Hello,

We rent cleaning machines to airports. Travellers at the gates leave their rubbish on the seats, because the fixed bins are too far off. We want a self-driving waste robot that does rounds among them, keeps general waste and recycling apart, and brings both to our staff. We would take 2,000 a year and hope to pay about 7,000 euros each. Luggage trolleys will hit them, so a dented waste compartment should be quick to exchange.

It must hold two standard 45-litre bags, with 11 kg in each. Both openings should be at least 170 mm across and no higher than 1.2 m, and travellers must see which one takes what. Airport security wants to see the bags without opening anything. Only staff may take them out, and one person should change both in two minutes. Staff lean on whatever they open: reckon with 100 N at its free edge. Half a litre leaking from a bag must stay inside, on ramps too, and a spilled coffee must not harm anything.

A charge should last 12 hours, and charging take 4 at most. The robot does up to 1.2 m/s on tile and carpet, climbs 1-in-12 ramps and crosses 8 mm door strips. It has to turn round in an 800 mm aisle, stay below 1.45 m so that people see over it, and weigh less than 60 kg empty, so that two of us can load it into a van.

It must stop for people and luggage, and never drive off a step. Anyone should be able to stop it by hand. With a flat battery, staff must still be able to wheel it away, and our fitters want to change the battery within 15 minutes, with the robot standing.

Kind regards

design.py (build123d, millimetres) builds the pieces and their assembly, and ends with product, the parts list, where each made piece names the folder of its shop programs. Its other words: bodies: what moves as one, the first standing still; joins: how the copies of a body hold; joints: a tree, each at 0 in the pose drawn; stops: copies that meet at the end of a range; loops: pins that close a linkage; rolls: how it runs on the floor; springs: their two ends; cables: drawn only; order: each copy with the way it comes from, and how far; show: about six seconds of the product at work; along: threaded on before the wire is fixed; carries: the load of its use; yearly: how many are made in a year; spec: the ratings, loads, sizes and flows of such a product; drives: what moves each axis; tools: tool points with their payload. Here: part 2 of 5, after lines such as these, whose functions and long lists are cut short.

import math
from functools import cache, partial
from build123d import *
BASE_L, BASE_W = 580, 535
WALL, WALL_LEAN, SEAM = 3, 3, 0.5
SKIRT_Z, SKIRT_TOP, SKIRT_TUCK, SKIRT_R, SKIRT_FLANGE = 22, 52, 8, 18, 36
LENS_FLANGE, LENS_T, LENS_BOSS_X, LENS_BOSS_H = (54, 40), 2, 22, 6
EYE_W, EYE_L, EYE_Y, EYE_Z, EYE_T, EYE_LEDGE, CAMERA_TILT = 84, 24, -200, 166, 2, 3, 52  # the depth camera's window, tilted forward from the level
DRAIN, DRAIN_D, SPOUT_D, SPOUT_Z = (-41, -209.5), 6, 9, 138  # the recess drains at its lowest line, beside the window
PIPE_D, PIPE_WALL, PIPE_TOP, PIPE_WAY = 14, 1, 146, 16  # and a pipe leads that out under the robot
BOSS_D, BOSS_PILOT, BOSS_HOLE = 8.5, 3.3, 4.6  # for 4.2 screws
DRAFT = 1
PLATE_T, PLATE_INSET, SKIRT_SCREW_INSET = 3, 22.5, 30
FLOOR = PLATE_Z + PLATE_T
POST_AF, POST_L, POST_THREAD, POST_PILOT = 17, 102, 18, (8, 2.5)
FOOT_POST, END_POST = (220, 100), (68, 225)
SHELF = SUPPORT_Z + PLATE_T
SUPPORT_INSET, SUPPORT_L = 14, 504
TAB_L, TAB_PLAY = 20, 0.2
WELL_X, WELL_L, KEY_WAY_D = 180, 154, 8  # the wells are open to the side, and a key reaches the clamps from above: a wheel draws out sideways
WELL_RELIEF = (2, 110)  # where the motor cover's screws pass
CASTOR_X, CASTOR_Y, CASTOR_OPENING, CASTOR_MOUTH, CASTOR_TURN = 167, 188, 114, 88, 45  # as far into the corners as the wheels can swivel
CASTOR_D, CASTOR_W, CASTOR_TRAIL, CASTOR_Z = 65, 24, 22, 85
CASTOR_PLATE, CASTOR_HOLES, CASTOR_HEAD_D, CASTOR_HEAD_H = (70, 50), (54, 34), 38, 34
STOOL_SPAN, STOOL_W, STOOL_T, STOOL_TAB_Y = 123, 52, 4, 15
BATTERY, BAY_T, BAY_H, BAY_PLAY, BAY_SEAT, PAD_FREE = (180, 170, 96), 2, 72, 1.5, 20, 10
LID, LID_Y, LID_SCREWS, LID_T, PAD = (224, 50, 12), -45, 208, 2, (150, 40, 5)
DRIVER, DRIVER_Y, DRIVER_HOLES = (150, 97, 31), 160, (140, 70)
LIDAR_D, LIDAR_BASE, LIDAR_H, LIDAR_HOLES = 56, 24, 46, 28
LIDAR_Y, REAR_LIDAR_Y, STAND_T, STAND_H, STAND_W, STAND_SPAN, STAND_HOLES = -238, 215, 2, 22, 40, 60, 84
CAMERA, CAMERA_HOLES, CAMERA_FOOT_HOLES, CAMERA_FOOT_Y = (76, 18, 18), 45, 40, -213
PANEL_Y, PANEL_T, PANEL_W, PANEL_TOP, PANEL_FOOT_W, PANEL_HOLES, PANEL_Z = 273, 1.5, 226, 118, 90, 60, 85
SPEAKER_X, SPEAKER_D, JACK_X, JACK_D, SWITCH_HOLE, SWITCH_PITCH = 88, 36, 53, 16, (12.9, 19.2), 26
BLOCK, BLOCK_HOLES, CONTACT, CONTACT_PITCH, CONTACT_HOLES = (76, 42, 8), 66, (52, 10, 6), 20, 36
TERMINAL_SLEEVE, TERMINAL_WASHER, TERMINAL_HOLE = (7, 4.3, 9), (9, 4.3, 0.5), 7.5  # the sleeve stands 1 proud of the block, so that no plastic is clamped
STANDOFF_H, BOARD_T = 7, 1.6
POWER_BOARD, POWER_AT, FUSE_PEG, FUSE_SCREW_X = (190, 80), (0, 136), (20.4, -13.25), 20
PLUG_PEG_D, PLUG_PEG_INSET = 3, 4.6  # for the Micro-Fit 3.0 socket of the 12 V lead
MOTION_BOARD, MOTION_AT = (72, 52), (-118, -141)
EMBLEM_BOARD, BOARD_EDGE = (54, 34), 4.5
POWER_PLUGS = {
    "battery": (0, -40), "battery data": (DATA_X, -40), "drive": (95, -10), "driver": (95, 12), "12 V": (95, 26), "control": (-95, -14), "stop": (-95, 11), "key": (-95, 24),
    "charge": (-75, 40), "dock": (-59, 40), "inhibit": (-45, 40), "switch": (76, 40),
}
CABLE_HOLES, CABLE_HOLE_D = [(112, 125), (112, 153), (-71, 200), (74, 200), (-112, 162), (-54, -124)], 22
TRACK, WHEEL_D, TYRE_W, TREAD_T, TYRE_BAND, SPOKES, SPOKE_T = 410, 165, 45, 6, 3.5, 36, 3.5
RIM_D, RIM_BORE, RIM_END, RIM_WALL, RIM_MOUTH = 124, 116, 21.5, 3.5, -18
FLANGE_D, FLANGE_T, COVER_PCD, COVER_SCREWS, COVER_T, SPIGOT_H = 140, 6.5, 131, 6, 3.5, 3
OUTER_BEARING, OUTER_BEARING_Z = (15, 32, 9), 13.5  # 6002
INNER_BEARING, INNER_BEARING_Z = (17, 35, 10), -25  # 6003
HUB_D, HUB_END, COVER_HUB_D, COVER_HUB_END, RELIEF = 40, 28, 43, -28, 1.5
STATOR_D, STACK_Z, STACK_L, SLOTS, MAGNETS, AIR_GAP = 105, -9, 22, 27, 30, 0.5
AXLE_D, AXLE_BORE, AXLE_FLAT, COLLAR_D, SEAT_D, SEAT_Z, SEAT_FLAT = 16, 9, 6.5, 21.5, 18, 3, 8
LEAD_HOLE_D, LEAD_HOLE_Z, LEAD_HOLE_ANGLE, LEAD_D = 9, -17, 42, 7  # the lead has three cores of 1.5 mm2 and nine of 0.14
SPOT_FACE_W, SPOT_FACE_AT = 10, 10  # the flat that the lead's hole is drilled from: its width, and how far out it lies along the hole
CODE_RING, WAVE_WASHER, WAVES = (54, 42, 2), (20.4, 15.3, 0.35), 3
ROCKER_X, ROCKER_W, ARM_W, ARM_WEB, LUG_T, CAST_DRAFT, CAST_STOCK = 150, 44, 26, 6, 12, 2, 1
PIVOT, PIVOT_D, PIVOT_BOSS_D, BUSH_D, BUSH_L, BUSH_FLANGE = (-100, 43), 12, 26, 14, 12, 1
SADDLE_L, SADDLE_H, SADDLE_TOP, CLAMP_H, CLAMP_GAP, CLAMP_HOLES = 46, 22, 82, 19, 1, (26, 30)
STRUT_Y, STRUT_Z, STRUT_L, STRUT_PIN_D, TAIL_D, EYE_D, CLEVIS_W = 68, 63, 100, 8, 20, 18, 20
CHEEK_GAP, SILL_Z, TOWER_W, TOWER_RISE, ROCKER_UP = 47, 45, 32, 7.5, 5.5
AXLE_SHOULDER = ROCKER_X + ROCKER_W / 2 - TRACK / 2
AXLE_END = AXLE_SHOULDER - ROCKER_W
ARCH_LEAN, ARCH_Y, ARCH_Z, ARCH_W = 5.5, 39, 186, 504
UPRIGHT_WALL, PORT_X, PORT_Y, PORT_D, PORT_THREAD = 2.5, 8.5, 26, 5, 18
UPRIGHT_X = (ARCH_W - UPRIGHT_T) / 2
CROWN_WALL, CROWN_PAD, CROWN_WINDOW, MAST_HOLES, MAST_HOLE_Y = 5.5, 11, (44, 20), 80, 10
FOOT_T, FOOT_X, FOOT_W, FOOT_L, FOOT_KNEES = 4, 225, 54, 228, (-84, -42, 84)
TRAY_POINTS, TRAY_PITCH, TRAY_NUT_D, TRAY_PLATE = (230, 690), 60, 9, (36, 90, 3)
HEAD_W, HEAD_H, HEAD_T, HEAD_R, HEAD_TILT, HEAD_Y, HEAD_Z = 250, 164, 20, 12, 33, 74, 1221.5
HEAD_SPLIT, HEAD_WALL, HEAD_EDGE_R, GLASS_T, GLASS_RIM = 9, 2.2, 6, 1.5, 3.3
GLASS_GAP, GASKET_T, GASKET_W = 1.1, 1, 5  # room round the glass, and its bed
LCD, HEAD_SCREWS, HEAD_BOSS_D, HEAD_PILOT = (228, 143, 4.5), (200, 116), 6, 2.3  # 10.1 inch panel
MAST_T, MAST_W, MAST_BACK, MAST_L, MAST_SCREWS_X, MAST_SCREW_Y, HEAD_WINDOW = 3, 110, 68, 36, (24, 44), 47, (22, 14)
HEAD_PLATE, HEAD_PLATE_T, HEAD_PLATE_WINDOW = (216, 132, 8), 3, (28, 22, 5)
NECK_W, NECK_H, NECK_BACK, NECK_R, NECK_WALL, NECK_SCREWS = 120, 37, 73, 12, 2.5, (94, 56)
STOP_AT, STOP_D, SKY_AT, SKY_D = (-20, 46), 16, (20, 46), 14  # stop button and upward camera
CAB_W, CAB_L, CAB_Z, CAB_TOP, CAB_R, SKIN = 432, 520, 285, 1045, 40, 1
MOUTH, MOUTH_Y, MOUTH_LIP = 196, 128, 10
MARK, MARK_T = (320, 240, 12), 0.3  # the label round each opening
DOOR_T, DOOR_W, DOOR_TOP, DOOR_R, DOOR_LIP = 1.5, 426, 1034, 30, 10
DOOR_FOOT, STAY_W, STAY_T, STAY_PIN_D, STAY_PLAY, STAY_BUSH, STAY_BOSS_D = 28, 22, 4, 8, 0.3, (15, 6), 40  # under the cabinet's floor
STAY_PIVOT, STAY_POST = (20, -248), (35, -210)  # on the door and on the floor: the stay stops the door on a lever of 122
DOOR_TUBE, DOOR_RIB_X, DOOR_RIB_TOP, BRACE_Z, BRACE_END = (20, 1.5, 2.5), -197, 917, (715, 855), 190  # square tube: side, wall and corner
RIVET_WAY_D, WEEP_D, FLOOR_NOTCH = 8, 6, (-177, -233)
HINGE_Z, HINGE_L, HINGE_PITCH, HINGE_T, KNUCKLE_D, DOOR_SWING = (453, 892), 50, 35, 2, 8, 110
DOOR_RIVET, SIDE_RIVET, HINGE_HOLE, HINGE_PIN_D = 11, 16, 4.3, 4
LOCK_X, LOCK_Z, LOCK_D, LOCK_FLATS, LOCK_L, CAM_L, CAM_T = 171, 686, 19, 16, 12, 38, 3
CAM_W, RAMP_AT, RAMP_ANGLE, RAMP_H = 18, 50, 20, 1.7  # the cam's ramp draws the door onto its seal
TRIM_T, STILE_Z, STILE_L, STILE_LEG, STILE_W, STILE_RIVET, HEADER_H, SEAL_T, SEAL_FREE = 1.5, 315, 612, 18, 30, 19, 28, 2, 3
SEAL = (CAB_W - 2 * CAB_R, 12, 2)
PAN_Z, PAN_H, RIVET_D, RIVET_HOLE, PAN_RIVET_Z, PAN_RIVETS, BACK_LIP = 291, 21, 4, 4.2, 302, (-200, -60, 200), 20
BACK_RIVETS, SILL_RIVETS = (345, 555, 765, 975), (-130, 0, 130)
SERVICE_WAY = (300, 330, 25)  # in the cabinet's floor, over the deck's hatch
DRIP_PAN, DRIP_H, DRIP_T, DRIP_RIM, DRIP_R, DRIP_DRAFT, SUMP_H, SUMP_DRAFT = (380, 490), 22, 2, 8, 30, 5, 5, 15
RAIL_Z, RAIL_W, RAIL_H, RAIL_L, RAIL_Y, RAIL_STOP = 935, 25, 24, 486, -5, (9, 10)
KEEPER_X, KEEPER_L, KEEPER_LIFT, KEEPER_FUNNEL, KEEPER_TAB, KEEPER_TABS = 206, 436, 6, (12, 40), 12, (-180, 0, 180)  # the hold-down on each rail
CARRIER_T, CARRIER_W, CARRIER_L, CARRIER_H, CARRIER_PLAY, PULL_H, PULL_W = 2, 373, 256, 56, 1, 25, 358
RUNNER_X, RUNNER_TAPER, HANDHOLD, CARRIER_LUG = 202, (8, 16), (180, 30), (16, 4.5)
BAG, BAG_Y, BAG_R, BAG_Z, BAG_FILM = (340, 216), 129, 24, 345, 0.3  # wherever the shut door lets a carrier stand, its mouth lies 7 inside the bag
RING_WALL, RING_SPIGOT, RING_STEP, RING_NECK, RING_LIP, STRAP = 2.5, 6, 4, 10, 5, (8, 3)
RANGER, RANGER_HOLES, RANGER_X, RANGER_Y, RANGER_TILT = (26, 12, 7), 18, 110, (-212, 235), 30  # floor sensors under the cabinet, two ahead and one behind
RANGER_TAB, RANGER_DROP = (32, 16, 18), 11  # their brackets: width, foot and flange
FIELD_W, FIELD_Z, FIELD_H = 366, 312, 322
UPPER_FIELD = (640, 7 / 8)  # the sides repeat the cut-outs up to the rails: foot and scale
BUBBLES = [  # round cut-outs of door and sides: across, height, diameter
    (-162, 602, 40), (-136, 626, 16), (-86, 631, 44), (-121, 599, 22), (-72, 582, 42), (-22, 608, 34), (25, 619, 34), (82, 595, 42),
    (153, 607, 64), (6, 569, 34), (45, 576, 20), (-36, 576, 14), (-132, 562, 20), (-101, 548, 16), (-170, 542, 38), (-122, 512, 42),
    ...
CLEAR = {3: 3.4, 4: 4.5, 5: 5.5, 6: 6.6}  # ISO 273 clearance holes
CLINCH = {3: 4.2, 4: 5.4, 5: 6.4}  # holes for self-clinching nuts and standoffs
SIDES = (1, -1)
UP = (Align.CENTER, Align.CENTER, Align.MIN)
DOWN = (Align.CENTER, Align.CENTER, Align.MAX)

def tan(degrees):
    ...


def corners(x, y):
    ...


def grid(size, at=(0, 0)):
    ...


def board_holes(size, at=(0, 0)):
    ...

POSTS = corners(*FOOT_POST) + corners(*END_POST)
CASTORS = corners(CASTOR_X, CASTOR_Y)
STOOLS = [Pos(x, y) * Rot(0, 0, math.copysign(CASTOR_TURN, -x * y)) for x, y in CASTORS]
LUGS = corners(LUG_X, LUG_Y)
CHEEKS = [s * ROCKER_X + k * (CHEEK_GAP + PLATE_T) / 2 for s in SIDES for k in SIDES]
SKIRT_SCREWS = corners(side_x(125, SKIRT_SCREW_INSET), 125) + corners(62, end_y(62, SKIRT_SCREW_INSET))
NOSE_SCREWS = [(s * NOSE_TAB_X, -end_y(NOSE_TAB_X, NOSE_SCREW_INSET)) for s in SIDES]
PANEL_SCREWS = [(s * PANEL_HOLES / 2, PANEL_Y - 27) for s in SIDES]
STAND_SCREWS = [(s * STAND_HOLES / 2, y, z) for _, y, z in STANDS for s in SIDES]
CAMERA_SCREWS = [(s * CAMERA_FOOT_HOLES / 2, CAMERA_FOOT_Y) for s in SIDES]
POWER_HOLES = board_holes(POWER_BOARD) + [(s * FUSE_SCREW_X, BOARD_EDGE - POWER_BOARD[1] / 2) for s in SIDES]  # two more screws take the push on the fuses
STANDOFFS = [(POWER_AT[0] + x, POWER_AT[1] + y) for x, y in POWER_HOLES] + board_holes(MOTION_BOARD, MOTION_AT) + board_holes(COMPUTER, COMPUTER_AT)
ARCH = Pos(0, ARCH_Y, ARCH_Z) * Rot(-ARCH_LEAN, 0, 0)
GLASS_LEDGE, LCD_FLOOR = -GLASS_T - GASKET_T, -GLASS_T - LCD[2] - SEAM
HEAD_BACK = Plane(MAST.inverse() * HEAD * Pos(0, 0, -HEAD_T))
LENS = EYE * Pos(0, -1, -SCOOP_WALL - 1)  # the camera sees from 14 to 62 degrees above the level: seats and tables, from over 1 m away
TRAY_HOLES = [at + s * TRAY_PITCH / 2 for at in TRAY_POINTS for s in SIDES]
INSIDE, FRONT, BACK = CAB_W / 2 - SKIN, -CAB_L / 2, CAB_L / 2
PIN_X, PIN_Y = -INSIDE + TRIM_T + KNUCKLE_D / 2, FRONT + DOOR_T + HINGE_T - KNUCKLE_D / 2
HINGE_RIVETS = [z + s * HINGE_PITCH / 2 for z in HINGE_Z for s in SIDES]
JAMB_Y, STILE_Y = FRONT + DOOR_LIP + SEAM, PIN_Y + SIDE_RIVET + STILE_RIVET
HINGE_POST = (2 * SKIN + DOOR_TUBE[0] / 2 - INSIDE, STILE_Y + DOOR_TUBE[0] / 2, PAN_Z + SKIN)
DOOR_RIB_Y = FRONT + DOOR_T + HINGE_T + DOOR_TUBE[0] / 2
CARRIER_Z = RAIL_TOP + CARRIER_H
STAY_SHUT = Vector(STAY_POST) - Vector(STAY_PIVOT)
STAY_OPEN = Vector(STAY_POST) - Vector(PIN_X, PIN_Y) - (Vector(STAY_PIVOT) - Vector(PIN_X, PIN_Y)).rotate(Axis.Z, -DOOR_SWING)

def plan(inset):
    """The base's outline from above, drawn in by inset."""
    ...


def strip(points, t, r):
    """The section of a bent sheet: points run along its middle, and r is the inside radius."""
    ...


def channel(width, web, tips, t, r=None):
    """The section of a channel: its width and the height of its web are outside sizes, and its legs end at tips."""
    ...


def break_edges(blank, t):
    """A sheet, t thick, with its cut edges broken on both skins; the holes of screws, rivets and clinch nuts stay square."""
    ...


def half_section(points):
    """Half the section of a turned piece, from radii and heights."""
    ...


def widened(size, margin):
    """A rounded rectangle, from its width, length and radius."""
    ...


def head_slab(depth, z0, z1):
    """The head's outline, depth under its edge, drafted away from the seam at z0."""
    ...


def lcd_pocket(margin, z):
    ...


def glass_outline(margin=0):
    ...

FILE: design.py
def make_bezel():
    floor, boss = LCD_FLOOR, HEAD_T - HEAD_WALL - HEAD_PLATE_T
    with BuildPart() as bezel:
        add(head_slab(0, -HEAD_SPLIT, 0))
        fillet(bezel.edges().group_by(Axis.Z)[-1], 1)
        add(head_slab(HEAD_WALL, -HEAD_SPLIT, GLASS_LEDGE - HEAD_WALL), mode=Mode.SUBTRACT)
        add(lcd_pocket(GLASS_GAP + HEAD_WALL, floor - HEAD_WALL))
        add(lcd_pocket(GLASS_GAP, floor), mode=Mode.SUBTRACT)
        extrude(glass_outline(GLASS_GAP), amount=GLASS_LEDGE, mode=Mode.SUBTRACT)
        with BuildSketch():
            RectangleRounded(HEAD_SCREWS[0] - 16, HEAD_SCREWS[1] + 8, 8)
        extrude(amount=-HEAD_T, mode=Mode.SUBTRACT)
        with Locations(*[(x, y, -boss) for x, y in grid(HEAD_SCREWS)]):
            Cone(HEAD_BOSS_D / 2, HEAD_BOSS_D / 2 + 0.2, boss + floor - HEAD_WALL, align=UP)
            Cylinder(HEAD_PILOT / 2, boss + floor, align=UP, mode=Mode.SUBTRACT)
    return bezel.part


def head_tub(depth):
    with BuildPart() as body:
        add(head_slab(depth, -HEAD_SPLIT, depth - HEAD_T))
        fillet(body.edges().group_by(Axis.Z)[0], HEAD_EDGE_R - depth)
    return body.part


def make_head_shell():
    with BuildPart() as shell:
        add(head_tub(0))
        add(head_tub(HEAD_WALL), mode=Mode.SUBTRACT)
        with BuildSketch(Plane.XY.offset(-HEAD_T)):
            with Locations(*grid(HEAD_SCREWS)):
                Circle(CLEAR[3] / 2)
            with Locations(*[(s * x, MAST_SCREW_Y) for s in SIDES for x in MAST_SCREWS_X]):
                Circle(CLEAR[4] / 2)
            with Locations((0, MAST_SCREW_Y)):
                RectangleRounded(*HEAD_WINDOW, 4)
        extrude(amount=HEAD_WALL, mode=Mode.SUBTRACT)
    return shell.part


def make_head_plate():
    """Lies in the head shell, and leads a push on the screen from the bezel's four screws to the bracket."""
    with BuildPart() as plate:
        with BuildSketch():
            RectangleRounded(*HEAD_PLATE)
            with Locations((0, MAST_SCREW_Y)):
                RectangleRounded(*HEAD_PLATE_WINDOW, mode=Mode.SUBTRACT)
        extrude(amount=HEAD_PLATE_T)
        with Locations(*grid(HEAD_SCREWS)):
            Hole(CLEAR[3] / 2)
        with Locations(*[(s * x, MAST_SCREW_Y) for s in SIDES for x in MAST_SCREWS_X]):
            Hole(CLEAR[4] / 2)
    return plate.part


def make_head_bracket():
    """Stands on the crown, and its flange leans back with the screen."""
    up, middle = Vector(HEAD_BACK.y_dir.Y, HEAD_BACK.y_dir.Z), HEAD_BACK.offset(-MAST_T / 2).origin
    knee = Vector(middle.Y, middle.Z) + up * ((MAST_T / 2 - middle.Z) / up.Y)
    with BuildPart() as bracket:
        extrude(Plane.YZ * strip([(MAST_BACK, MAST_T / 2), knee, knee + up * MAST_L], MAST_T, MAST_T), amount=MAST_W / 2, both=True)
        fillet(bracket.edges().filter_by(Axis.Z).group_by(Axis.Y)[-1], NECK_R - 4)
        with BuildSketch():
            with Locations((0, 4)):
                RectangleRounded(CROWN_WINDOW[0], CROWN_WINDOW[1], 6)
            with Locations(*[(s * MAST_HOLES / 2, MAST_HOLE_Y) for s in SIDES]):
                Circle(CLEAR[6] / 2)
            with Locations(*[(s * NECK_SCREWS[0] / 2, NECK_SCREWS[1]) for s in SIDES]):
                Circle(BOSS_HOLE / 2)
        extrude(amount=MAST_T, mode=Mode.SUBTRACT)
        with BuildSketch(HEAD_BACK):
            with Locations(*[(s * x, MAST_SCREW_Y) for s in SIDES for x in MAST_SCREWS_X]):
                Circle(CLINCH[4] / 2)
            with Locations((0, MAST_SCREW_Y + HEAD_WINDOW[1] / 2)):
                RectangleRounded(HEAD_WINDOW[0], 2 * HEAD_WINDOW[1], 4)
        extrude(amount=-MAST_T, mode=Mode.SUBTRACT)
    return bracket.part


def neck_body(depth):
    with BuildPart() as body:
        with BuildSketch():
            RectangleRounded(NECK_W - 2 * depth, 2 * (NECK_BACK - depth), NECK_R - depth)
        extrude(amount=NECK_H - depth, taper=2 * DRAFT)
        fillet(body.edges().group_by(Axis.Z)[-1], 6 - depth)
    return body.part


def make_neck():
    """Covers the bracket behind the screen, and carries the stop button and the upward camera."""
    boss = NECK_H - NECK_WALL - MAST_T
    with BuildPart() as neck:
        add(neck_body(0))
        add(neck_body(NECK_WALL), mode=Mode.SUBTRACT)
        split(bisect_by=HEAD_BACK.offset(-SEAM), keep=Keep.BOTTOM)
        with Locations(*[(s * NECK_SCREWS[0] / 2, NECK_SCREWS[1], MAST_T) for s in SIDES]):
            Cone(BOSS_D / 2 - 0.4, BOSS_D / 2, boss, align=UP)
            Cone(BOSS_PILOT / 2 + 0.1, BOSS_PILOT / 2 - 0.2, boss, align=UP, mode=Mode.SUBTRACT)
        with Locations(STOP_AT):
            Hole(STOP_D / 2 + 0.1)
        with Locations(SKY_AT):
            Hole(SKY_D / 2 + 0.1)
    return neck.part


# Cabinet
def cabinet_outline(depth, z0):
    """The cabinet from the front, depth under its skin."""
    with BuildSketch() as outline:
        with Locations((0, z0)):
            Rectangle(CAB_W - 2 * depth, CAB_TOP - depth - z0, align=(Align.CENTER, Align.MIN))
        fillet(outline.vertices().group_by(Axis.Y)[-1], CAB_R - depth)
    return outline.sketch


def bubble_field(keep_clear=(), foot=FIELD_Z, size=1):
    with BuildSketch() as field:
        for x, z, d in [(size * u, foot + size * (v - FIELD_Z), size * w) for u, v, w in BUBBLES]:
            if all(math.hypot(x - u, z - v) > d / 2 + TRAY_PLATE[0] / 2 for u, v in keep_clear):
                with Locations((x, z)):
                    Circle(d / 2)
        with Locations((0, foot + size * FIELD_H / 2)):
            Rectangle(size * FIELD_W, size * FIELD_H, mode=Mode.INTERSECT)
    return field.sketch


def make_mouth_rim():
    """Two of them line an opening, flush with the top."""
    with BuildPart() as rim:
        extrude(channel(MOUTH + 2 * SKIN, MOUTH / 2 + SKIN, SEAM / 2, SKIN), amount=MOUTH_LIP, dir=(0, 0, -1))
    return rim.part


def make_opening_mark():
    """A printed label on the cabinet's top, round an opening and clear of its rim."""
    with BuildPart() as mark:
        extrude(widened(MARK, 0), amount=MARK_T)
        extrude(widened((MOUTH, MOUTH, SKIN), 2 * SKIN), amount=MARK_T, mode=Mode.SUBTRACT)
    return mark.part


def wrap_blank():
    """Both sides and the top in one sheet."""
    fixings = [((ARCH * Pos(0, 0, z)).position.Y, (ARCH * Pos(0, 0, z)).position.Z) for z in TRAY_HOLES + list(TRAY_POINTS)]
    with BuildPart() as wrap:
        extrude(Plane.XZ * channel(CAB_W, CAB_TOP, CAB_Z, SKIN, CAB_R - SKIN), amount=CAB_L / 2, both=True)
        with BuildSketch(Plane.XY.offset(CAB_TOP)):
            with GridLocations(1, 2 * MOUTH_Y, 1, 2):
                RectangleRounded(MOUTH + 2 * SKIN + TAB_PLAY / 2, MOUTH + 2 * SKIN + TAB_PLAY / 2, 2 * SKIN)
        extrude(amount=-SKIN, mode=Mode.SUBTRACT)
        with BuildSketch(Plane.YZ):
            add(bubble_field(fixings))
            add(bubble_field(fixings, *UPPER_FIELD))
            with Locations(*fixings[:len(TRAY_HOLES)]):
                Circle(CLEAR[6] / 2)
            with Locations(*[(y, PAN_RIVET_Z) for y in PAN_RIVETS], *[(BACK - BACK_LIP / 2 - 1, z) for z in BACK_RIVETS]):
                Circle(RIVET_HOLE / 2)
        extrude(amount=CAB_W, both=True, mode=Mode.SUBTRACT)
        with BuildSketch(Plane.YZ):
            with Locations(*[(PIN_Y + SIDE_RIVET, z) for z in HINGE_RIVETS]):
                Circle(HINGE_HOLE / 2)
        extrude(amount=-CAB_W, mode=Mode.SUBTRACT)
    return wrap.part


def make_wrap():
    return break_edges(wrap_blank(), SKIN)


def door_blank():
    edge, lip_z, zone = DOOR_W / 2, CAB_Z + 6, 2 * DOOR_T + 1
    with BuildPart() as door:
        with BuildSketch(Plane.XZ.offset(-FRONT)) as face:
            with Locations((-edge, CAB_Z + zone)):
                Rectangle(DOOR_W - zone, DOOR_TOP - CAB_Z - zone, align=Align.MIN)
            fillet(face.vertices().group_by(Axis.Y)[-1], DOOR_R)
        extrude(amount=-DOOR_T)
        foot = strip([(FRONT + DOOR_T / 2, CAB_Z + 10), (FRONT + DOOR_T / 2, CAB_Z + DOOR_T / 2), (FRONT + DOOR_FOOT, CAB_Z + DOOR_T / 2)], DOOR_T, DOOR_T)
        extrude(Plane.YZ.offset(lip_z - CAB_Z - edge) * foot, amount=DOOR_W - 2 * (lip_z - CAB_Z))
        side = strip([(edge - 10, FRONT + DOOR_T / 2), (edge - DOOR_T / 2, FRONT + DOOR_T / 2), (edge - DOOR_T / 2, FRONT + DOOR_LIP)], DOOR_T, DOOR_T)
        extrude(Pos(0, 0, lip_z) * side, amount=DOOR_TOP - DOOR_R - lip_z)
        with BuildSketch(Plane.XZ.offset(-FRONT)):
            with Locations((LOCK_X, LOCK_Z)):  # double-D hole for a 19 mm cam lock
                Circle(LOCK_D / 2 + 0.1)
                Rectangle(LOCK_FLATS + 0.2, 2 * LOCK_D, mode=Mode.INTERSECT)
            add(bubble_field())
            with Locations(*[(PIN_X + DOOR_RIVET, z) for z in HINGE_RIVETS]):
                Circle(RIVET_HOLE / 2)
            with Locations(*[(PIN_X, z) for z in HINGE_Z]):
                Rectangle(KNUCKLE_D + 1, HINGE_L + 1)
        extrude(amount=-DOOR_T, mode=Mode.SUBTRACT)
        with Locations((*STAY_PIVOT, CAB_Z + DOOR_T)):
            Hole(CLINCH[5] / 2, depth=DOOR_T)
        with Locations((DOOR_RIB_X, DOOR_RIB_Y, CAB_Z + DOOR_T)):  # drains the rib
            Hole(WEEP_D / 2, depth=DOOR_T)
    return door.part


def make_door():
    return break_edges(door_blank(), DOOR_T)


def door_tube():
    side, wall, r = DOOR_TUBE
    with BuildSketch() as section:
        RectangleRounded(side, side, r)
        RectangleRounded(side - 2 * wall, side - 2 * wall, r - wall, mode=Mode.SUBTRACT)
    return section.sketch


def make_door_rib():
    """A closed tube, welded onto the door's foot and riveted over both hinges: it takes the twist between the stay and a hand on the door."""
    half, foot = DOOR_TUBE[0] / 2, CAB_Z + DOOR_T
    with BuildPart() as rib:
        extrude(Pos(DOOR_RIB_X, DOOR_RIB_Y, foot) * door_tube(), amount=DOOR_RIB_TOP - foot)
        for s, d in ((-1, HINGE_HOLE), (1, RIVET_WAY_D)):  # the riveter's anvil comes in from behind
            with Locations(*[Pos(PIN_X + DOOR_RIVET, DOOR_RIB_Y + s * half, z) * Rot(-90 * s, 0, 0) for z in HINGE_RIVETS]):
                Hole(d / 2, depth=half)
    return rib.part


def make_door_brace():
    """Runs from the rib across the door, above the lock."""
    start = DOOR_RIB_X + DOOR_TUBE[0] / 2
    with BuildPart() as brace:
        extrude(Plane.YZ.offset(start) * door_tube(), amount=BRACE_END - start)
    return brace.part


def back_blank():
    low, high = PAN_Z + PAN_H + 4, CAB_TOP - CAB_R - 5
    with BuildPart() as back:
        extrude(Plane.XZ.offset(-BACK) * cabinet_outline(SKIN + 0.2, CAB_Z), amount=SKIN)
        with BuildSketch(Plane.XZ.offset(-BACK)):
            with Locations(*[(s * INSIDE, (low + high) / 2) for s in SIDES]):
                RectangleRounded(7, high - low + 3, 0.7)
        extrude(amount=SKIN, mode=Mode.SUBTRACT)
        extrude(Pos(0, 0, low) * channel(2 * INSIDE, BACK, BACK - BACK_LIP, SKIN), amount=high - low)
        with Locations(*[Pos(0, BACK - BACK_LIP / 2 - 1, z) * Rot(0, 90, 0) for z in BACK_RIVETS], *[Pos(x, 0, PAN_RIVET_Z) * Rot(90, 0, 0) for x in SILL_RIVETS]):
            Hole(RIVET_HOLE / 2)
    return back.part


def make_back():
    return break_edges(back_blank(), SKIN)


def make_cabinet_floor():
    """Ties the sides together and bears the floor pan; with that lifted out, its opening is the way to battery and fuses."""
    length, middle = BACK - SKIN - JAMB_Y, (BACK - SKIN + JAMB_Y) / 2
    with BuildPart() as floor:
        extrude(Plane.XZ.offset(-middle) * channel(2 * INSIDE, PAN_Z, PAN_Z + PAN_H, SKIN), amount=length / 2 - 2 * SKIN, both=True)
        extrude(Plane.YZ * Pos(middle, 0) * channel(length, PAN_Z, PAN_Z + PAN_H, SKIN), amount=INSIDE - 2 * SKIN, both=True)
        with BuildSketch(Plane.XY.offset(PAN_Z)):
            RectangleRounded(*SERVICE_WAY)
        extrude(amount=SKIN, mode=Mode.SUBTRACT)
        with BuildSketch(Plane.XY.offset(PAN_Z)):  # the door's rib swings here
            with Locations(FLOOR_NOTCH):
                RectangleRounded(CAB_W, CAB_L, 3, align=Align.MAX)
        extrude(amount=PAN_H, mode=Mode.SUBTRACT)
        with Locations(HINGE_POST):  # drains the hinge post
            Hole(WEEP_D / 2)
        with Locations(*[Pos(0, y, PAN_RIVET_Z) * Rot(0, 90, 0) for y in PAN_RIVETS]):
            Hole(RIVET_HOLE / 2)
        with Locations(*[Pos(x, BACK, PAN_RIVET_Z) * Rot(-90, 0, 0) for x in SILL_RIVETS]):
            Hole(RIVET_HOLE / 2, depth=3 * SKIN)
    return floor.part


def pan_body(depth):
    """All that lies deeper than depth within the floor pan's outside, up to its top."""
    inset, sump = DRIP_RIM + depth, 1 + depth * tan(45 - SUMP_DRAFT / 2)
    with BuildPart() as body:
        with BuildSketch(Plane.XY.offset(DRIP_H)):
            RectangleRounded(*(size - 2 * inset for size in DRIP_PAN), DRIP_R - depth)
        extrude(amount=depth - DRIP_H, taper=DRIP_DRAFT)
        fillet(body.edges().group_by(Axis.Z)[0], 3 * DRIP_T - depth)
        extrude(Pos(0, 0, depth) * widened(SERVICE_WAY, -sump), amount=-SUMP_H, taper=SUMP_DRAFT)
        fillet(body.edges().group_by(Axis.Z)[0], 2 * DRIP_T - depth)
    return body.part


def make_floor_pan():
    """A seamless drip pan of 3.8 litres, lifted out to be washed; its sump locates it in the cabinet's floor."""
    with BuildPart() as pan:
        add(pan_body(0))
        with BuildSketch(Plane.XY.offset(DRIP_H)):
            RectangleRounded(*DRIP_PAN, DRIP_R + DRIP_RIM)
        extrude(amount=-DRIP_T)
        add(pan_body(DRIP_T), mode=Mode.SUBTRACT)
    return pan.part


def make_header():
    with BuildPart() as header:
        extrude(Plane.XZ * cabinet_outline(SKIN, CAB_Z), amount=-TRIM_T)
        split(bisect_by=Plane.XY.offset(CAB_TOP - SKIN - HEADER_H))
    return header.part


def make_door_seal():
    with BuildPart() as seal:
        with BuildSketch():
            RectangleRounded(*SEAL)
        extrude(amount=SEAL_FREE)
    return seal.part


def make_stile():
    """Stiffens the hinge side; turned round, it is the lock's strike."""
    with BuildPart() as stile:
        extrude(strip([(TRIM_T / 2, -STILE_W), (TRIM_T / 2, -TRIM_T / 2), (STILE_LEG, -TRIM_T / 2)], TRIM_T, TRIM_T), amount=STILE_L)
        with Locations(*[Pos(0, -STILE_RIVET, z - STILE_Z) * Rot(0, 90, 0) for z in HINGE_RIVETS]):
            Hole(HINGE_HOLE / 2)
    return stile.part


def make_hinge_post():
    """Stands behind the hinges' stile, from the floor to the rail: it takes the push of the lower hinge when the open door is leant on."""
    with BuildPart() as post:
        extrude(door_tube(), amount=RAIL_Z - PAN_Z - SKIN)
    return post.part


def make_rail():
    """A carrier's runner slides on its flange, and the carrier's lug meets the stop at its end. Turned round, it serves the other side."""
    t, (reach, length) = TRIM_T / 2, RAIL_STOP
    with BuildPart() as rail:
        extrude(Plane.XZ * strip([(-RAIL_W, t), (-t, t), (-t, RAIL_H)], TRIM_T, TRIM_T), amount=RAIL_L / 2, both=True)
        with BuildSketch():
            with Locations(*[(-RAIL_W, s * (RAIL_L - length) / 2) for s in SIDES]):
                RectangleRounded(2 * reach, length, 2)
                Rectangle(reach, length, align=(Align.MIN, Align.CENTER))
        extrude(amount=TRIM_T)
        with Locations(*[(KEEPER_X + t - INSIDE, y) for y in KEEPER_TABS]):
            Box(TRIM_T + TAB_PLAY, KEEPER_TAB + TAB_PLAY, TRIM_T, align=UP, mode=Mode.SUBTRACT)
    return rail.part


def make_hold_down():
    """Stands with its tabs in a rail, over the carriers' runners: it keeps a drawn carrier from tipping, and its slanted ends funnel one in."""
    t, edge, top, (flare, run) = TRIM_T / 2, CARRIER_W / 2 + CARRIER_PLAY, CARRIER_T + KEEPER_LIFT, KEEPER_FUNNEL
    with BuildPart() as keeper:
        extrude(Plane.XZ * strip([(edge, top + t), (KEEPER_X + t, top + t), (KEEPER_X + t, 0)], TRIM_T, TRIM_T), amount=KEEPER_L / 2, both=True)
        with BuildSketch(Plane.XY.offset(top)):
            Polygon((edge, KEEPER_L / 2 - run), (edge + flare, KEEPER_L / 2), (edge, KEEPER_L / 2), align=None)
            mirror(about=Plane.XZ)
        extrude(amount=TRIM_T, mode=Mode.SUBTRACT)
        with Locations(*[(KEEPER_X + t, y) for y in KEEPER_TABS]):
            Box(TRIM_T, KEEPER_TAB, TRIM_T, align=DOWN)
    return keeper.part


def girth(z, out):
    """The bag's outline at a height, widened by out."""
    with BuildSketch(Plane.XY.offset(z)) as outline:
        RectangleRounded(BAG[0] + 2 * out, BAG[1] + 2 * out, BAG_R + max(out, -5))
    return outline.sketch


def make_carrier():
    """One for each bag, alike at both ends, with its top at z = 0. It is drawn until its lugs meet the rails' stops, lifted over them, and carried off by its handholds."""
    t, x, half, (lug, drop), (taper, run) = CARRIER_T, (CARRIER_W - CARRIER_T) / 2, CARRIER_L / 2 - 3 * CARRIER_T, CARRIER_LUG, RUNNER_TAPER
    side = [(x, -t / 2), (x, t / 2 - CARRIER_H), (RUNNER_X, t / 2 - CARRIER_H)]
    with BuildPart() as carrier:
        extrude(Plane.XZ * strip([(-u, v) for u, v in side[::-1]] + side, t, t), amount=half, both=True)
        extrude(Plane.YZ * channel(CARRIER_L, 0, -PULL_H, t), amount=PULL_W / 2, both=True)
        extrude(girth(0, BAG_FILM + RING_WALL + SEAM), amount=-t, mode=Mode.SUBTRACT)
        with BuildSketch(Plane.YZ):
            with Locations((0, 2 * t - CARRIER_H / 2)):
                RectangleRounded(*HANDHOLD, 10)
            with Locations((0, -CARRIER_H)):
                Rectangle(lug + 4 * t, 6 * t)
        extrude(amount=RUNNER_X, both=True, mode=Mode.SUBTRACT)
        with Locations(*[(s * x, 0, -CARRIER_H - drop) for s in SIDES]):
            Box(t, lug, drop + 3 * t, align=UP)
        with BuildSketch(Plane.XY.offset(-CARRIER_H)):
            Polygon((RUNNER_X, half - run), (RUNNER_X, half), (RUNNER_X - taper, half), align=None)
            mirror(about=Plane.XZ)
            mirror(about=Plane.YZ)
        extrude(amount=t, mode=Mode.SUBTRACT)
    return carrier.part


def make_stay():
    """Swings on the door's foot and runs on a post under the floor; the end of its slot stops the door."""
    start, end = STAY_SHUT.length - STAY_PIN_D / 2, STAY_OPEN.length - STAY_PLAY / 2 + 0.05
    with BuildPart() as stay:
        with BuildSketch():
            with Locations((end / 2 + 2, 0)):
                SlotCenterToCenter(end + 4, STAY_W)
            with Locations(((start + end) / 2, 0)):
                SlotCenterToCenter(end - start, STAY_PIN_D + STAY_PLAY, mode=Mode.SUBTRACT)
            Circle((STAY_PIN_D + STAY_PLAY) / 2, mode=Mode.SUBTRACT)
        extrude(amount=-STAY_T)
    return stay.part


def make_stay_bush():
    """Its screw clamps it solid, and the stay runs free on it."""
    (flange, length), neck = STAY_BUSH, STAY_T + STAY_PLAY
    with BuildPart() as bush:
        revolve(half_section([(0, 0), (0, -length), (flange / 2, -length), (flange / 2, -neck), (STAY_PIN_D / 2, -neck), (STAY_PIN_D / 2, 0)]))
        Hole(CLEAR[5] / 2)
    return bush.part


def make_stay_boss():
    return tube(STAY_BOSS_D, 5, PAN_Z - CAB_Z)


NECK_OUT = BAG_FILM + RING_STEP + RING_WALL
LIP_OUT, RING_TOP = NECK_OUT + RING_LIP, RING_NECK + RING_WALL


def ring_body(depth):
    """All that lies deeper than depth within the bag ring's spigot and neck."""
    with BuildPart() as body:
        extrude(girth(depth, BAG_FILM + RING_WALL - depth), amount=-RING_SPIGOT - depth, taper=DRAFT)
        extrude(girth(RING_TOP, NECK_OUT - depth), amount=depth - RING_TOP, taper=DRAFT)
    return body.part


def make_bag_ring():
    """Its spigot stands in the carrier's opening; the bag's cuff is turned over its lip and strapped to its neck."""
    with BuildPart() as ring:
        add(ring_body(0))
        extrude(girth(RING_NECK, LIP_OUT), amount=RING_WALL)
        add(ring_body(RING_WALL), mode=Mode.SUBTRACT)
    return ring.part


def make_bag_strap():
    """As stretched round the cuff."""
    width, t = STRAP
    with BuildPart() as strap:
        extrude(girth((RING_NECK - width) / 2, NECK_OUT + t), amount=width)
        extrude(girth(0, NECK_OUT + BAG_FILM / 2), amount=RING_NECK, mode=Mode.SUBTRACT)
    return strap.part


def make_bag():
    """The carrier's top lies at z = 0."""
    depth = CARRIER_Z - BAG_Z
    with BuildPart() as bag:
        for film, mode in ((BAG_FILM, Mode.ADD), (0, Mode.SUBTRACT)):
            extrude(girth(RING_NECK - film, LIP_OUT + film), amount=RING_WALL + 2 * film, mode=mode)
            extrude(girth(film, NECK_OUT + film), amount=RING_NECK, mode=mode)
        for film, mode in ((0, Mode.ADD), (BAG_FILM, Mode.SUBTRACT)):
            loft([girth(RING_TOP + film, -film), girth(70 - depth, -2 - film), girth(25 - depth, -12 - film), girth(film - depth, -45 - film)], ruled=True, mode=mode)
    return bag.part


def make_tray_plate():
    with BuildPart() as plate:
        with BuildSketch():
            SlotOverall(TRAY_PLATE[1], TRAY_PLATE[0])
            with GridLocations(TRAY_PITCH, 1, 2, 1):
                Circle(CLEAR[6] / 2, mode=Mode.SUBTRACT)
        extrude(amount=TRAY_PLATE[2])
    return plate.part


RAMP = Pos(CAM_L - CAM_W / 2, 0, -RAMP_H) * Rot(0, 0, RAMP_AT) * Pos(CAM_W / 2, 0)


def cam_blank():
    with BuildPart() as cam:
        with BuildSketch():
            with Locations(((CAM_L - CAM_W / 2) / 2, 0)):
                SlotCenterToCenter(CAM_L - CAM_W / 2, CAM_W)
            RectangleRounded(8.2, 8.2, 0.3, mode=Mode.SUBTRACT)
        extrude(amount=-CAM_T)
    return cam.part


def make_cam():
    with BuildPart() as cam:
        add(cam_blank())
        split(bisect_by=Plane(RAMP * Rot(0, RAMP_ANGLE, 0)), keep=Keep.BOTTOM)
    return cam.part


# Chassis
STOOL_TABS = corners(STOOL_SPAN / 2, STOOL_TAB_Y)
LID_HOLES = [(s * LID_SCREWS / 2, LID_Y) for s in SIDES]
DRIVER_SCREWS = grid(DRIVER_HOLES, (0, DRIVER_Y))

PLATE_NUTS = DRIVER_SCREWS + PANEL_SCREWS + [p[:2] for p in STAND_SCREWS[:2]]
CLAMP_SCREWS = [at for s in SIDES for at in grid(CLAMP_HOLES, (s * ROCKER_X, 0))]
BATTERY_Z = FLOOR + BAY_T
BATTERY_TOP = BATTERY_Z + BATTERY[2]
PILOT_HOLE = POST_PILOT[0] + TAB_PLAY


def bottom_plate_blank():
    with BuildPart() as plate:
        with BuildSketch():
            add(plan(PLATE_INSET))
            with GridLocations(BASE_W, 1, 2, 1):
                RectangleRounded(BASE_W - 2 * WELL_X, WELL_L, 8, mode=Mode.SUBTRACT)
                RectangleRounded(BASE_W - 2 * (WELL_X - WELL_RELIEF[0]), WELL_RELIEF[1], WELL_RELIEF[0], mode=Mode.SUBTRACT)
            with Locations(*[stool * Pos(0, math.copysign(CASTOR_OPENING / 2, y)) for stool, (_, y) in zip(STOOLS, CASTORS)]):
                Rectangle(CASTOR_MOUTH, CASTOR_OPENING, mode=Mode.SUBTRACT)
            with Locations(*STOOLS):
                Circle(CASTOR_OPENING / 2, mode=Mode.SUBTRACT)
                with Locations(*STOOL_TABS):
                    Rectangle(STOOL_T + TAB_PLAY, TAB_L / 2 + TAB_PLAY, mode=Mode.SUBTRACT)
            with Locations(*[(x, y) for x in CHEEKS for y in (PIVOT[0], STRUT_Y)]):
                Rectangle(PLATE_T + TAB_PLAY, TAB_L + TAB_PLAY, mode=Mode.SUBTRACT)
            with Locations(*[(x, y - 5) for x, y in NOSE_SCREWS]):
                SlotCenterToCenter(10, BOSS_D + 4, rotation=90, mode=Mode.SUBTRACT)
        extrude(amount=PLATE_T)
        with Locations(*POSTS):
            Hole(PILOT_HOLE / 2)
        with Locations(*SKIRT_SCREWS, *PLATE_NUTS):
            Hole(CLINCH[4] / 2)
        with Locations(DRAIN):
            Hole((PIPE_D + TAB_PLAY) / 2)
    return plate.part


def make_bottom_plate():
    return break_edges(bottom_plate_blank(), PLATE_T)


def make_drain_pipe():
    """Welded into the bottom plate from below; the deck's spout hangs in its top."""
    return tube(PIPE_D, PIPE_D - 2 * PIPE_WALL, PIPE_TOP - SKIRT_Z)


def make_castor_bracket():
    with BuildPart() as bracket:
        extrude(Plane.XZ * channel(STOOL_SPAN + STOOL_T, CASTOR_Z + STOOL_T, FLOOR, STOOL_T), amount=STOOL_W / 2, both=True)
        with Locations(*[(x, y, FLOOR) for x, y in STOOL_TABS]):
            Box(STOOL_T, TAB_L / 2, PLATE_T - SEAM, align=DOWN)
        with Locations((0, 0, CASTOR_Z)):
            Hole(CASTOR_HEAD_D / 2 + SEAM)
            with Locations(*grid(CASTOR_HOLES)):
                Hole(CLINCH[5] / 2)
    return bracket.part


def make_cheek():
    """Two of them carry a rocker's pivot and the top of its strut."""
    (y, z), top, half = PIVOT, STRUT_Z + STRUT_L + TOWER_RISE, TOWER_W / 2
    with BuildPart() as cheek:
        with BuildSketch(Plane.YZ.offset(-PLATE_T / 2)) as side:
            Polygon((y - half, FLOOR), (STRUT_Y + half, FLOOR), (STRUT_Y + half, top), (STRUT_Y - half, top), (STRUT_Y - half, top - 50), (STRUT_Y - 2 * half, SILL_Z),
                    (y + 3 * half, SILL_Z), (y + half, z + half), (y - half, z + half), align=None)
            fillet(side.vertices().filter_by(lambda v: v.Y > FLOOR + 1), 10)
            with Locations((y, FLOOR), (STRUT_Y, FLOOR)):
                Rectangle(TAB_L, 2 * (PLATE_T - SEAM))
            with Locations(PIVOT):
                Circle(PIVOT_D / 2, mode=Mode.SUBTRACT)
            with Locations((STRUT_Y, STRUT_Z + STRUT_L)):
                Circle(STRUT_PIN_D / 2, mode=Mode.SUBTRACT)
        extrude(amount=PLATE_T)
    return cheek.part


def make_battery_bay():
    """Open at the top: the battery is lifted out of it through the support plate, the deck's hatch and the cabinet."""
    x, y = (size + 2 * (BAY_PLAY + BAY_T) for size in BATTERY[:2])
    with BuildPart() as bay:
        extrude(Plane.XZ * channel(x, FLOOR, FLOOR + BAY_H, BAY_T), amount=y / 2 - 2 * BAY_T, both=True)
        extrude(Plane.YZ * channel(y, FLOOR, FLOOR + BAY_H, BAY_T), amount=x / 2 - 2 * BAY_T, both=True)
        with BuildSketch(Plane.XY.offset(FLOOR)):
            RectangleRounded(x - 2 * BAY_SEAT, y - 2 * BAY_SEAT, 10)
        extrude(amount=BAY_T, mode=Mode.SUBTRACT)
    return bay.part


def make_battery_pad():
    with BuildPart() as pad:
        with BuildSketch():
            RectangleRounded(*PAD)
        extrude(amount=PAD_FREE)
    return pad.part


def make_battery_lid():
    """A channel across the support plate's opening, which holds the battery down through the pad."""
    length, width, height = LID
    with BuildPart() as lid:
        extrude(Plane.YZ * channel(width, 0, height, LID_T), amount=length / 2, both=True)
        with GridLocations(LID_SCREWS, 1, 2, 1):
            Hole(CLEAR[5] / 2)
    return lid.part


def post_end():
    """From the axis outward: a pilot with its lead-in, and the shoulder at z = 0."""
    d, length = POST_PILOT
    return [(0, length), (d / 2 - SEAM, length), (d / 2, length - SEAM), (d / 2, 0)]


def make_post():
    """A spanner holds its hexagon, and its pilots locate both plates."""
    with BuildPart() as post:
        with BuildSketch():
            RegularPolygon(POST_AF / 2, 6, major_radius=False)
        extrude(amount=POST_L)
        pilot = revolve(half_section([*post_end(), (0, 0)]), mode=Mode.PRIVATE)
        with Locations(Rot(180, 0, 0), Pos(0, 0, POST_L)):
            add(pilot)
            with Locations((0, 0, POST_PILOT[1])):
                CounterBoreHole(2.5, 3, POST_THREAD, POST_THREAD + 4)
    return post.part


def make_support_plate():
    with BuildPart() as plate:
        with BuildSketch():
            add(plan(SUPPORT_INSET))
            Rectangle(BASE_W, SUPPORT_L, mode=Mode.INTERSECT)
            with Locations(*[(s * (WELL_X + 48), -3) for s in SIDES]):
                RectangleRounded(100, WELL_L + 2, 6, mode=Mode.SUBTRACT)
            with Locations(*[(s * (ROCKER_X + 3), STRUT_Y) for s in SIDES]):
                RectangleRounded(CHEEK_GAP + 22, TOWER_W + 12, 6, mode=Mode.SUBTRACT)
            RectangleRounded(BATTERY[0] + 4 * BAY_PLAY, BATTERY[1] + 4 * BAY_PLAY, 5, mode=Mode.SUBTRACT)
        extrude(amount=PLATE_T)
        for places, d in ((POSTS, PILOT_HOLE), (LID_HOLES, CLINCH[5]), (LUGS, BOSS_HOLE), (STANDOFFS, CLINCH[3]), (CLAMP_SCREWS, KEY_WAY_D), (CABLE_HOLES, CABLE_HOLE_D), ([DRAIN], PIPE_WAY),
                          (CAMERA_SCREWS + [p[:2] for p in STAND_SCREWS[2:]], CLINCH[4])):
            with Locations(*places):
                Hole(d / 2)
    return plate.part


def arch_foot():
    """Bridges the wheel from post to post; its top is square to the upright."""
    t, (ankle, knee, heel) = FOOT_T, FOOT_KNEES
    top = lambda y: (y, ARCH_Z - t / 2 / math.cos(math.radians(ARCH_LEAN)) - (y - ARCH_Y) * tan(ARCH_LEAN))
    with BuildPart() as foot:
        extrude(Plane.YZ * strip([(-FOOT_L / 2, SHELF + t / 2), (ankle, SHELF + t / 2), top(knee), top(heel), (heel, SHELF + t / 2), (FOOT_L / 2, SHELF + t / 2)], t, t), amount=FOOT_W / 2, both=True)
    return foot.part


def drilled_foot(side):
    with BuildPart() as foot:
        add(arch_foot())
        with Locations(*[(side * (FOOT_POST[0] - FOOT_X), s * FOOT_POST[1], SHELF + FOOT_T) for s in SIDES]):
            Hole(CLEAR[6] / 2, depth=FOOT_T)
        with Locations(*[ARCH * Pos(side * (UPRIGHT_X - FOOT_X) + x, y) for x, y in corners(PORT_X, PORT_Y)]):
            Hole(CLEAR[6] / 2, depth=FOOT_T + 1)
    return foot.part


def make_left_foot():
    return drilled_foot(1)


def make_right_foot():
    return drilled_foot(-1)


def make_lidar_stand():
    t, x, end = STAND_T, STAND_SPAN / 2, STAND_HOLES / 2 + 8
    with BuildPart() as stand:
        extrude(Plane.XZ * strip([(-end, t / 2), (-x, t / 2), (-x, STAND_H - t / 2), (x, STAND_H - t / 2), (x, t / 2), (end, t / 2)], t, t), amount=STAND_W / 2, both=True)
        with GridLocations(STAND_HOLES, 1, 2, 1):
            Hole(CLEAR[4] / 2)
        with GridLocations(LIDAR_HOLES, LIDAR_HOLES, 2, 2):
            Hole(CLEAR[3] / 2)
    return stand.part


CAMERA_SCREW_SEATS = [LENS * Pos(s * CAMERA_HOLES / 2, 0, -CAMERA[2] - STAND_T) * Rot(180, 0, 0) for s in SIDES]


def make_camera_bracket():
    t, top = STAND_T, (LENS * Pos(0, CAMERA[1] / 2 - 2, -CAMERA[2] - STAND_T / 2)).position
    knee = top.Y - (top.Z - SHELF - t / 2) / tan(CAMERA_TILT)
    with BuildPart() as bracket:
        extrude(Plane.YZ * strip([(top.Y, top.Z), (knee, SHELF + t / 2), (CAMERA_FOOT_Y - 8, SHELF + t / 2)], t, t), amount=CAMERA_HOLES / 2 + 7, both=True)
        with Locations(*[(x, y, SHELF + t) for x, y in CAMERA_SCREWS]):
            Hole(CLEAR[4] / 2, depth=t)
        with Locations(*CAMERA_SCREW_SEATS):
            Hole(CLEAR[3] / 2, depth=t + 1)
    return bracket.part


RANGER_MOUNTS = [Pos(-RANGER_X, RANGER_Y[0], PAN_Z), Pos(0, RANGER_Y[1], PAN_Z) * Rot(0, 0, 180), Pos(RANGER_X, RANGER_Y[0], PAN_Z)]  # in the order of their lead
RANGER_SEAT = Pos(0, 0, -TRIM_T / 2) * Rot(90 + RANGER_TILT, 0, 0) * Pos(0, -RANGER_DROP, TRIM_T / 2)
RANGERS = [mount * RANGER_SEAT for mount in RANGER_MOUNTS]
RANGER_SCREWS = [(s * RANGER_HOLES / 2, 0) for s in SIDES]


def make_floor_sensor_bracket():
    """Its foot lies under the cabinet's floor, at z = 0, and its flange tilts the sensor down."""
    t, (width, foot, flange) = TRIM_T, RANGER_TAB
    knee = Vector(0, -t / 2)
    with BuildPart() as bracket:
        extrude(Plane.YZ * strip([knee - (foot, 0), knee, knee + Vector(0, -flange).rotate(Axis.Z, RANGER_TILT)], t, t), amount=width / 2, both=True)
        with Locations(*[RANGER_SEAT * Pos(at) for at in RANGER_SCREWS]):
            Hole(CLINCH[3] / 2, depth=t)
    return bracket.part


REAR = Location(Plane((0, PANEL_Y, PANEL_Z), (-1, 0, 0), (0, 1, 0)))  # on the rear panel's outside, seen from behind
CONTACT_SCREWS = grid((CONTACT_HOLES, CONTACT_PITCH))
TERMINALS = [(0, s * CONTACT_PITCH / 2) for s in SIDES]
RELEASE_AT, SWITCH_AT = [(-JACK_X, s * SWITCH_PITCH / 2) for s in SIDES]


def rear_panel_blank():
    t, low = PANEL_T, SKIRT_TOP + 2
    with BuildPart() as panel:
        extrude(Plane.YZ * strip([(PANEL_SCREWS[0][1] - 8, FLOOR + t / 2), (PANEL_Y - t / 2, FLOOR + t / 2), (PANEL_Y - t / 2, PANEL_Z)], t, t), amount=PANEL_FOOT_W / 2, both=True)
        with BuildSketch(Plane(REAR)):
            with Locations((0, (low + PANEL_TOP) / 2 - PANEL_Z)):
                RectangleRounded(PANEL_W, PANEL_TOP - low, 5)
        extrude(amount=-t)
        with BuildSketch(Plane(REAR)):
            RectangleRounded(CONTACT_HOLES + 16, CONTACT_PITCH + 14, 4)
            with GridLocations(BLOCK_HOLES, 1, 2, 1):
                Circle(CLEAR[3] / 2)
            with Locations((JACK_X, 0)):
                Circle(JACK_D / 2 + 0.1)
            with Locations(SWITCH_AT, RELEASE_AT):
                Rectangle(*SWITCH_HOLE)
            with GridLocations(2 * SPEAKER_X, 1, 2, 1):
                Circle(1.5)
                for r, count in ((6, 6), (12, 12)):
                    with PolarLocations(r, count):
                        Circle(1.5)
        extrude(amount=-t, mode=Mode.SUBTRACT)
        with Locations(*[(x, y, FLOOR + t) for x, y in PANEL_SCREWS]):
            Hole(CLEAR[4] / 2, depth=t)
    return panel.part


def make_rear_panel():
    return break_edges(rear_panel_blank(), PANEL_T)


def make_contact_block():
    with BuildPart() as block:
        with BuildSketch():
            RectangleRounded(BLOCK[0] + 4, BLOCK[1], 6)
        extrude(amount=BLOCK[2])
        with GridLocations(BLOCK_HOLES, 1, 2, 1):
            Hole(1.5)
        with Locations(*CONTACT_SCREWS):
            Hole(CLEAR[3] / 2)
        with Locations(*TERMINALS):
            Hole(TERMINAL_HOLE / 2)
    return block.part


def make_dock_contact():
    """Two M3 screws hold it on the block; an M4 screw in its middle clamps the lead's lug to it, metal on metal."""
    with BuildPart() as contact:
        Box(*CONTACT, align=UP)
        chamfer(contact.edges().filter_by(Axis.X).group_by(Axis.Z)[-1], 1)
        with GridLocations(CONTACT_HOLES, 1, 2, 1):
            Hole(1.5)
        Hole(2)
    return contact.part


def bare_board(size, holes, d):
    with BuildPart() as board:
        with BuildSketch():
            RectangleRounded(*size, 3)
            with Locations(*holes):
                Circle(d / 2, mode=Mode.SUBTRACT)
        extrude(amount=BOARD_T)
    return board.part


def make_power_board():
    with BuildPart() as board:
        add(bare_board(POWER_BOARD, POWER_HOLES, 3.2))
        with Locations(FUSE_PEG):
            Hole(1.2)
        with Locations(Vector(POWER_PLUGS["12 V"]) - (PLUG_PEG_INSET, 0)):
            Hole(PLUG_PEG_D / 2)
    return board.part


def make_motion_board():
    return bare_board(MOTION_BOARD, board_holes(MOTION_BOARD), 3.2)


def make_emblem_board():
    return bare_board(EMBLEM_BOARD, [(s * LENS_BOSS_X, 0) for s in SIDES], 2.7)


# In-wheel motor
PRESS, SLIDE, LEAD_IN = 0.02, 0.02, 0.5  # the bearings' turning outer rings are pressed, and their inner rings slide on the axle
RIM_FLANGE = RIM_MOUTH + FLANGE_T
RIM_END_D = RIM_D - 1.2
STACK_END = STACK_Z + STACK_L
COVER_Z = RIM_MOUTH - COVER_T
ENCODER_R, ENCODER_GAP = 24, 0.6
ENCODER_SCREWS = [(ENCODER_R, s * 10) for s in SIDES]
CODE_SEAT, CODE_RIM = 1, 29
CODE_RING_Z = RIM_MOUTH + SPIGOT_H - CODE_SEAT


def rotor_shell_profile(stock=0):
    """With stock: as cast, with draft on the faces that are turned."""
    bore, seat, floor, draft = RIM_BORE / 2 - stock, (OUTER_BEARING[1] - PRESS) / 2 - stock, OUTER_BEARING_Z + OUTER_BEARING[2], 1.4 * stock
    lead, wall = LEAD_IN * (not stock) + 0.01 * bool(stock), RIM_END - RIM_WALL
    return [(bore + lead, RIM_MOUTH - stock), (FLANGE_D / 2, RIM_MOUTH - stock), (FLANGE_D / 2 - 0.2, RIM_FLANGE), (RIM_D / 2, RIM_FLANGE), (RIM_END_D / 2, RIM_END - 1), (RIM_END_D / 2 - 1, RIM_END),
            (HUB_D / 2 + 1, RIM_END), (HUB_D / 2, HUB_END - 1), (HUB_D / 2 - 1, HUB_END), (0, HUB_END), (0, floor + RELIEF), (13.3, floor + RELIEF), (13.5, floor - stock),
            (seat - draft / 2, floor - stock), *([(seat, OUTER_BEARING_Z + lead)] if not stock else []), (seat + lead, OUTER_BEARING_Z), (HUB_D / 2, OUTER_BEARING_Z), (HUB_D / 2 + 0.5, wall),
            (RIM_BORE / 2 - 3.5, wall), (RIM_BORE / 2 - 3, STACK_END - stock), (bore - draft, STACK_END - stock), *([(bore, RIM_MOUTH + lead)] if not stock else [])]


def make_rotor_shell():
    with BuildPart() as shell:
        revolve(half_section(rotor_shell_profile()))
        with PolarLocations(COVER_PCD / 2, COVER_SCREWS):
            Hole(2)
    return shell.part


def motor_cover_profile(stock=0):
    """With stock: as cast, with draft on the faces that are turned."""
    spigot, seat, top, lip = RIM_BORE / 2 - 0.03 + stock, (INNER_BEARING[1] - PRESS) / 2 - stock, RIM_MOUTH + SPIGOT_H, INNER_BEARING[1] / 2 - 3
    recess, turned = CODE_RING[0] / 2 + 0.03 - stock, lambda *points: [] if stock else points
    return [(lip - 0.2, COVER_HUB_END), (COVER_HUB_D / 2 - 0.4, COVER_HUB_END), (COVER_HUB_D / 2, COVER_Z), (FLANGE_D / 2 - 0.2, COVER_Z), (FLANGE_D / 2, RIM_MOUTH + stock), (spigot + stock / 2, RIM_MOUTH + stock),
            *turned((spigot, top - LEAD_IN)), (spigot - LEAD_IN * (not stock), top), (RIM_BORE / 2 - 3.5, top), (RIM_BORE / 2 - 3.8, RIM_MOUTH), (CODE_RIM + 0.3, RIM_MOUTH), (CODE_RIM, top),
            (recess + 0.3, top), *turned((recess, top - 0.3)), (recess, CODE_RING_Z + stock), (seat + LEAD_IN * (not stock), CODE_RING_Z + stock), *turned((seat, CODE_RING_Z - LEAD_IN)), (seat - stock, INNER_BEARING_Z + stock), (lip, INNER_BEARING_Z + stock)]


def make_motor_cover():
    with BuildPart() as cover:
        revolve(half_section(motor_cover_profile()))
        with PolarLocations(COVER_PCD / 2, COVER_SCREWS):
            Hole(CLEAR[4] / 2)
    return cover.part


def axle_profile(stock=0):
    """With stock: as turned, before the bearings' seats are ground."""
    inner, outer, seat, shank = (INNER_BEARING[0] - SLIDE) / 2 + stock, (OUTER_BEARING[0] - SLIDE) / 2 + stock, SEAT_D / 2 + PRESS, AXLE_D / 2
    collar, end = INNER_BEARING_Z + INNER_BEARING[2], OUTER_BEARING_Z + OUTER_BEARING[2]
    return [(0, AXLE_END), (shank - LEAD_IN, AXLE_END), (shank, AXLE_END + LEAD_IN), (shank, AXLE_SHOULDER), (inner, AXLE_SHOULDER + LEAD_IN), (inner, collar), (COLLAR_D / 2, collar),
            (COLLAR_D / 2, SEAT_Z), (seat, SEAT_Z), (seat, STACK_END - LEAD_IN), (seat - LEAD_IN, STACK_END), (outer, STACK_END), (outer, end - LEAD_IN), (outer - LEAD_IN, end), (0, end)]


LEAD_HOLE = Pos(0, 0, LEAD_HOLE_Z) * Rot(0, -LEAD_HOLE_ANGLE, 0)


def make_axle():
    """Hollow for the motor's lead; one flat takes the reaction in the rocker, the other keys the stator."""
    with BuildPart() as axle:
        revolve(half_section(axle_profile()))
        revolve(half_section([(0, AXLE_END), (AXLE_BORE / 2, AXLE_END), (AXLE_BORE / 2, LEAD_HOLE_Z), (0, LEAD_HOLE_Z + AXLE_BORE / 2 / tan(59))]), mode=Mode.SUBTRACT)
        with Locations(LEAD_HOLE * Pos(0, 0, -1)):
            Cylinder(LEAD_HOLE_D / 2, 40, align=UP, mode=Mode.SUBTRACT)
        with BuildSketch(Plane(LEAD_HOLE).offset(SPOT_FACE_AT)):  # spot face, square to the hole and open toward the shank
            with Locations((-SPOT_FACE_W / 2, 0)):
                SlotCenterToCenter(SPOT_FACE_W, SPOT_FACE_W)
        extrude(amount=COLLAR_D, mode=Mode.SUBTRACT)
        with Locations((AXLE_FLAT + 5, 0, AXLE_END)):
            Box(10, AXLE_D, ROCKER_W, align=UP, mode=Mode.SUBTRACT)
        with Locations((SEAT_FLAT + 5, 0, SEAT_Z + 1)):
            Box(10, AXLE_D, OUTER_BEARING_Z - SEAT_Z, align=UP, mode=Mode.SUBTRACT)
    return axle.part


def make_tyre():
    """A solid tread on spokes."""
    r, half, inner = WHEEL_D / 2, TYRE_W / 2, RIM_D / 2 + TYRE_BAND
    with BuildPart() as tyre:
        with BuildSketch(Plane.XZ) as section:
            with BuildLine():
                tread = ThreePointArc((r - 1, -half), (r, 0), (r - 1, half))
                Polyline(tread @ 1, (RIM_END_D / 2, half), (RIM_END_D / 2, RIM_END - 1), (RIM_D / 2, RIM_FLANGE), (r - TREAD_T, RIM_FLANGE), (r - TREAD_T + 0.3, -half), tread @ 0)
            make_face()
            fillet(section.vertices().group_by(Axis.X)[-1], 3)
        revolve()
        with BuildSketch(Plane.XY.offset(half)) as window:
            Polygon(*[(x, s * (x * tan(180 / SPOKES) - SPOKE_T / 2 + 0.3)) for x, s in ((inner, -1), (r - TREAD_T - 0.5, -1), (r - TREAD_T - 0.5, 1), (inner, 1))], align=None)
            fillet(window.vertices(), 2)
        pin = extrude(amount=RIM_FLANGE - half, taper=0.7, mode=Mode.PRIVATE)
        with PolarLocations(0, SPOKES):
            add(pin, mode=Mode.SUBTRACT)
    return tyre.part


# Suspension
def rocker_casting():
    """Parted in its middle plane; stock stands on the ends of its cored boss and on the saddle."""
    (y, z), low, end, stock = PIVOT, SADDLE_TOP - SADDLE_H, SADDLE_L / 2, CAST_STOCK
    slope = Vector(-end - y, low + SADDLE_H / 2 - z)
    along = Pos(Vector(PIVOT) + slope * 0.55) * Rot(0, 0, math.degrees(math.atan2(slope.Y, slope.X)))

    def outlines(d):
        """Boss, saddle, arm, tail and the arm's pocket, each drawn in by d."""
        with BuildSketch() as boss:
            with Locations(PIVOT):
                Circle(PIVOT_BOSS_D / 2 - d)
        with BuildSketch() as saddle:
            with Locations((0, low + (SADDLE_H + stock) / 2 + 0.5)):
                RectangleRounded(SADDLE_L - 2 * d, SADDLE_H + stock + 1 - 2 * d, 3 - d)
        with BuildSketch() as arm:
            Polygon((y, z - 11 + d), (5 - end, low + 1.5 + d), (5 - end, SADDLE_TOP - 1.5 - d), (y, z + 11 - d), align=None)
        with BuildSketch() as tail:
            with Locations(((end - 5 + STRUT_Y) / 2, STRUT_Z)):
                SlotCenterToCenter(STRUT_Y - end + 5, TAIL_D - 2 * d)
        with BuildSketch() as pocket:
            with Locations(along):
                SlotOverall(52 - 2 * d, 11 - 2 * d)
        return [shape.sketch for shape in (boss, saddle, arm, tail, pocket)]

    with BuildPart() as rocker:
        for k, half in enumerate((ROCKER_W / 2 + stock, ROCKER_W / 2, ARM_W / 2, LUG_T / 2)):
            loft([Plane.YZ * outlines(0)[k], Plane.YZ.offset(half) * outlines(half * tan(CAST_DRAFT))[k]], ruled=True)
        loft([Plane.YZ.offset(ARM_W / 2) * outlines(0)[-1], Plane.YZ.offset(ARM_WEB / 2) * outlines(1)[-1]], ruled=True, mode=Mode.SUBTRACT)
        with Locations(Pos(0, *PIVOT) * Rot(0, 90, 0)):
            Cone(BUSH_D / 2 - 2, BUSH_D / 2 - 1, ROCKER_W / 2 + stock, align=UP, mode=Mode.SUBTRACT)
        mirror(about=Plane.YZ)
    return rocker.part
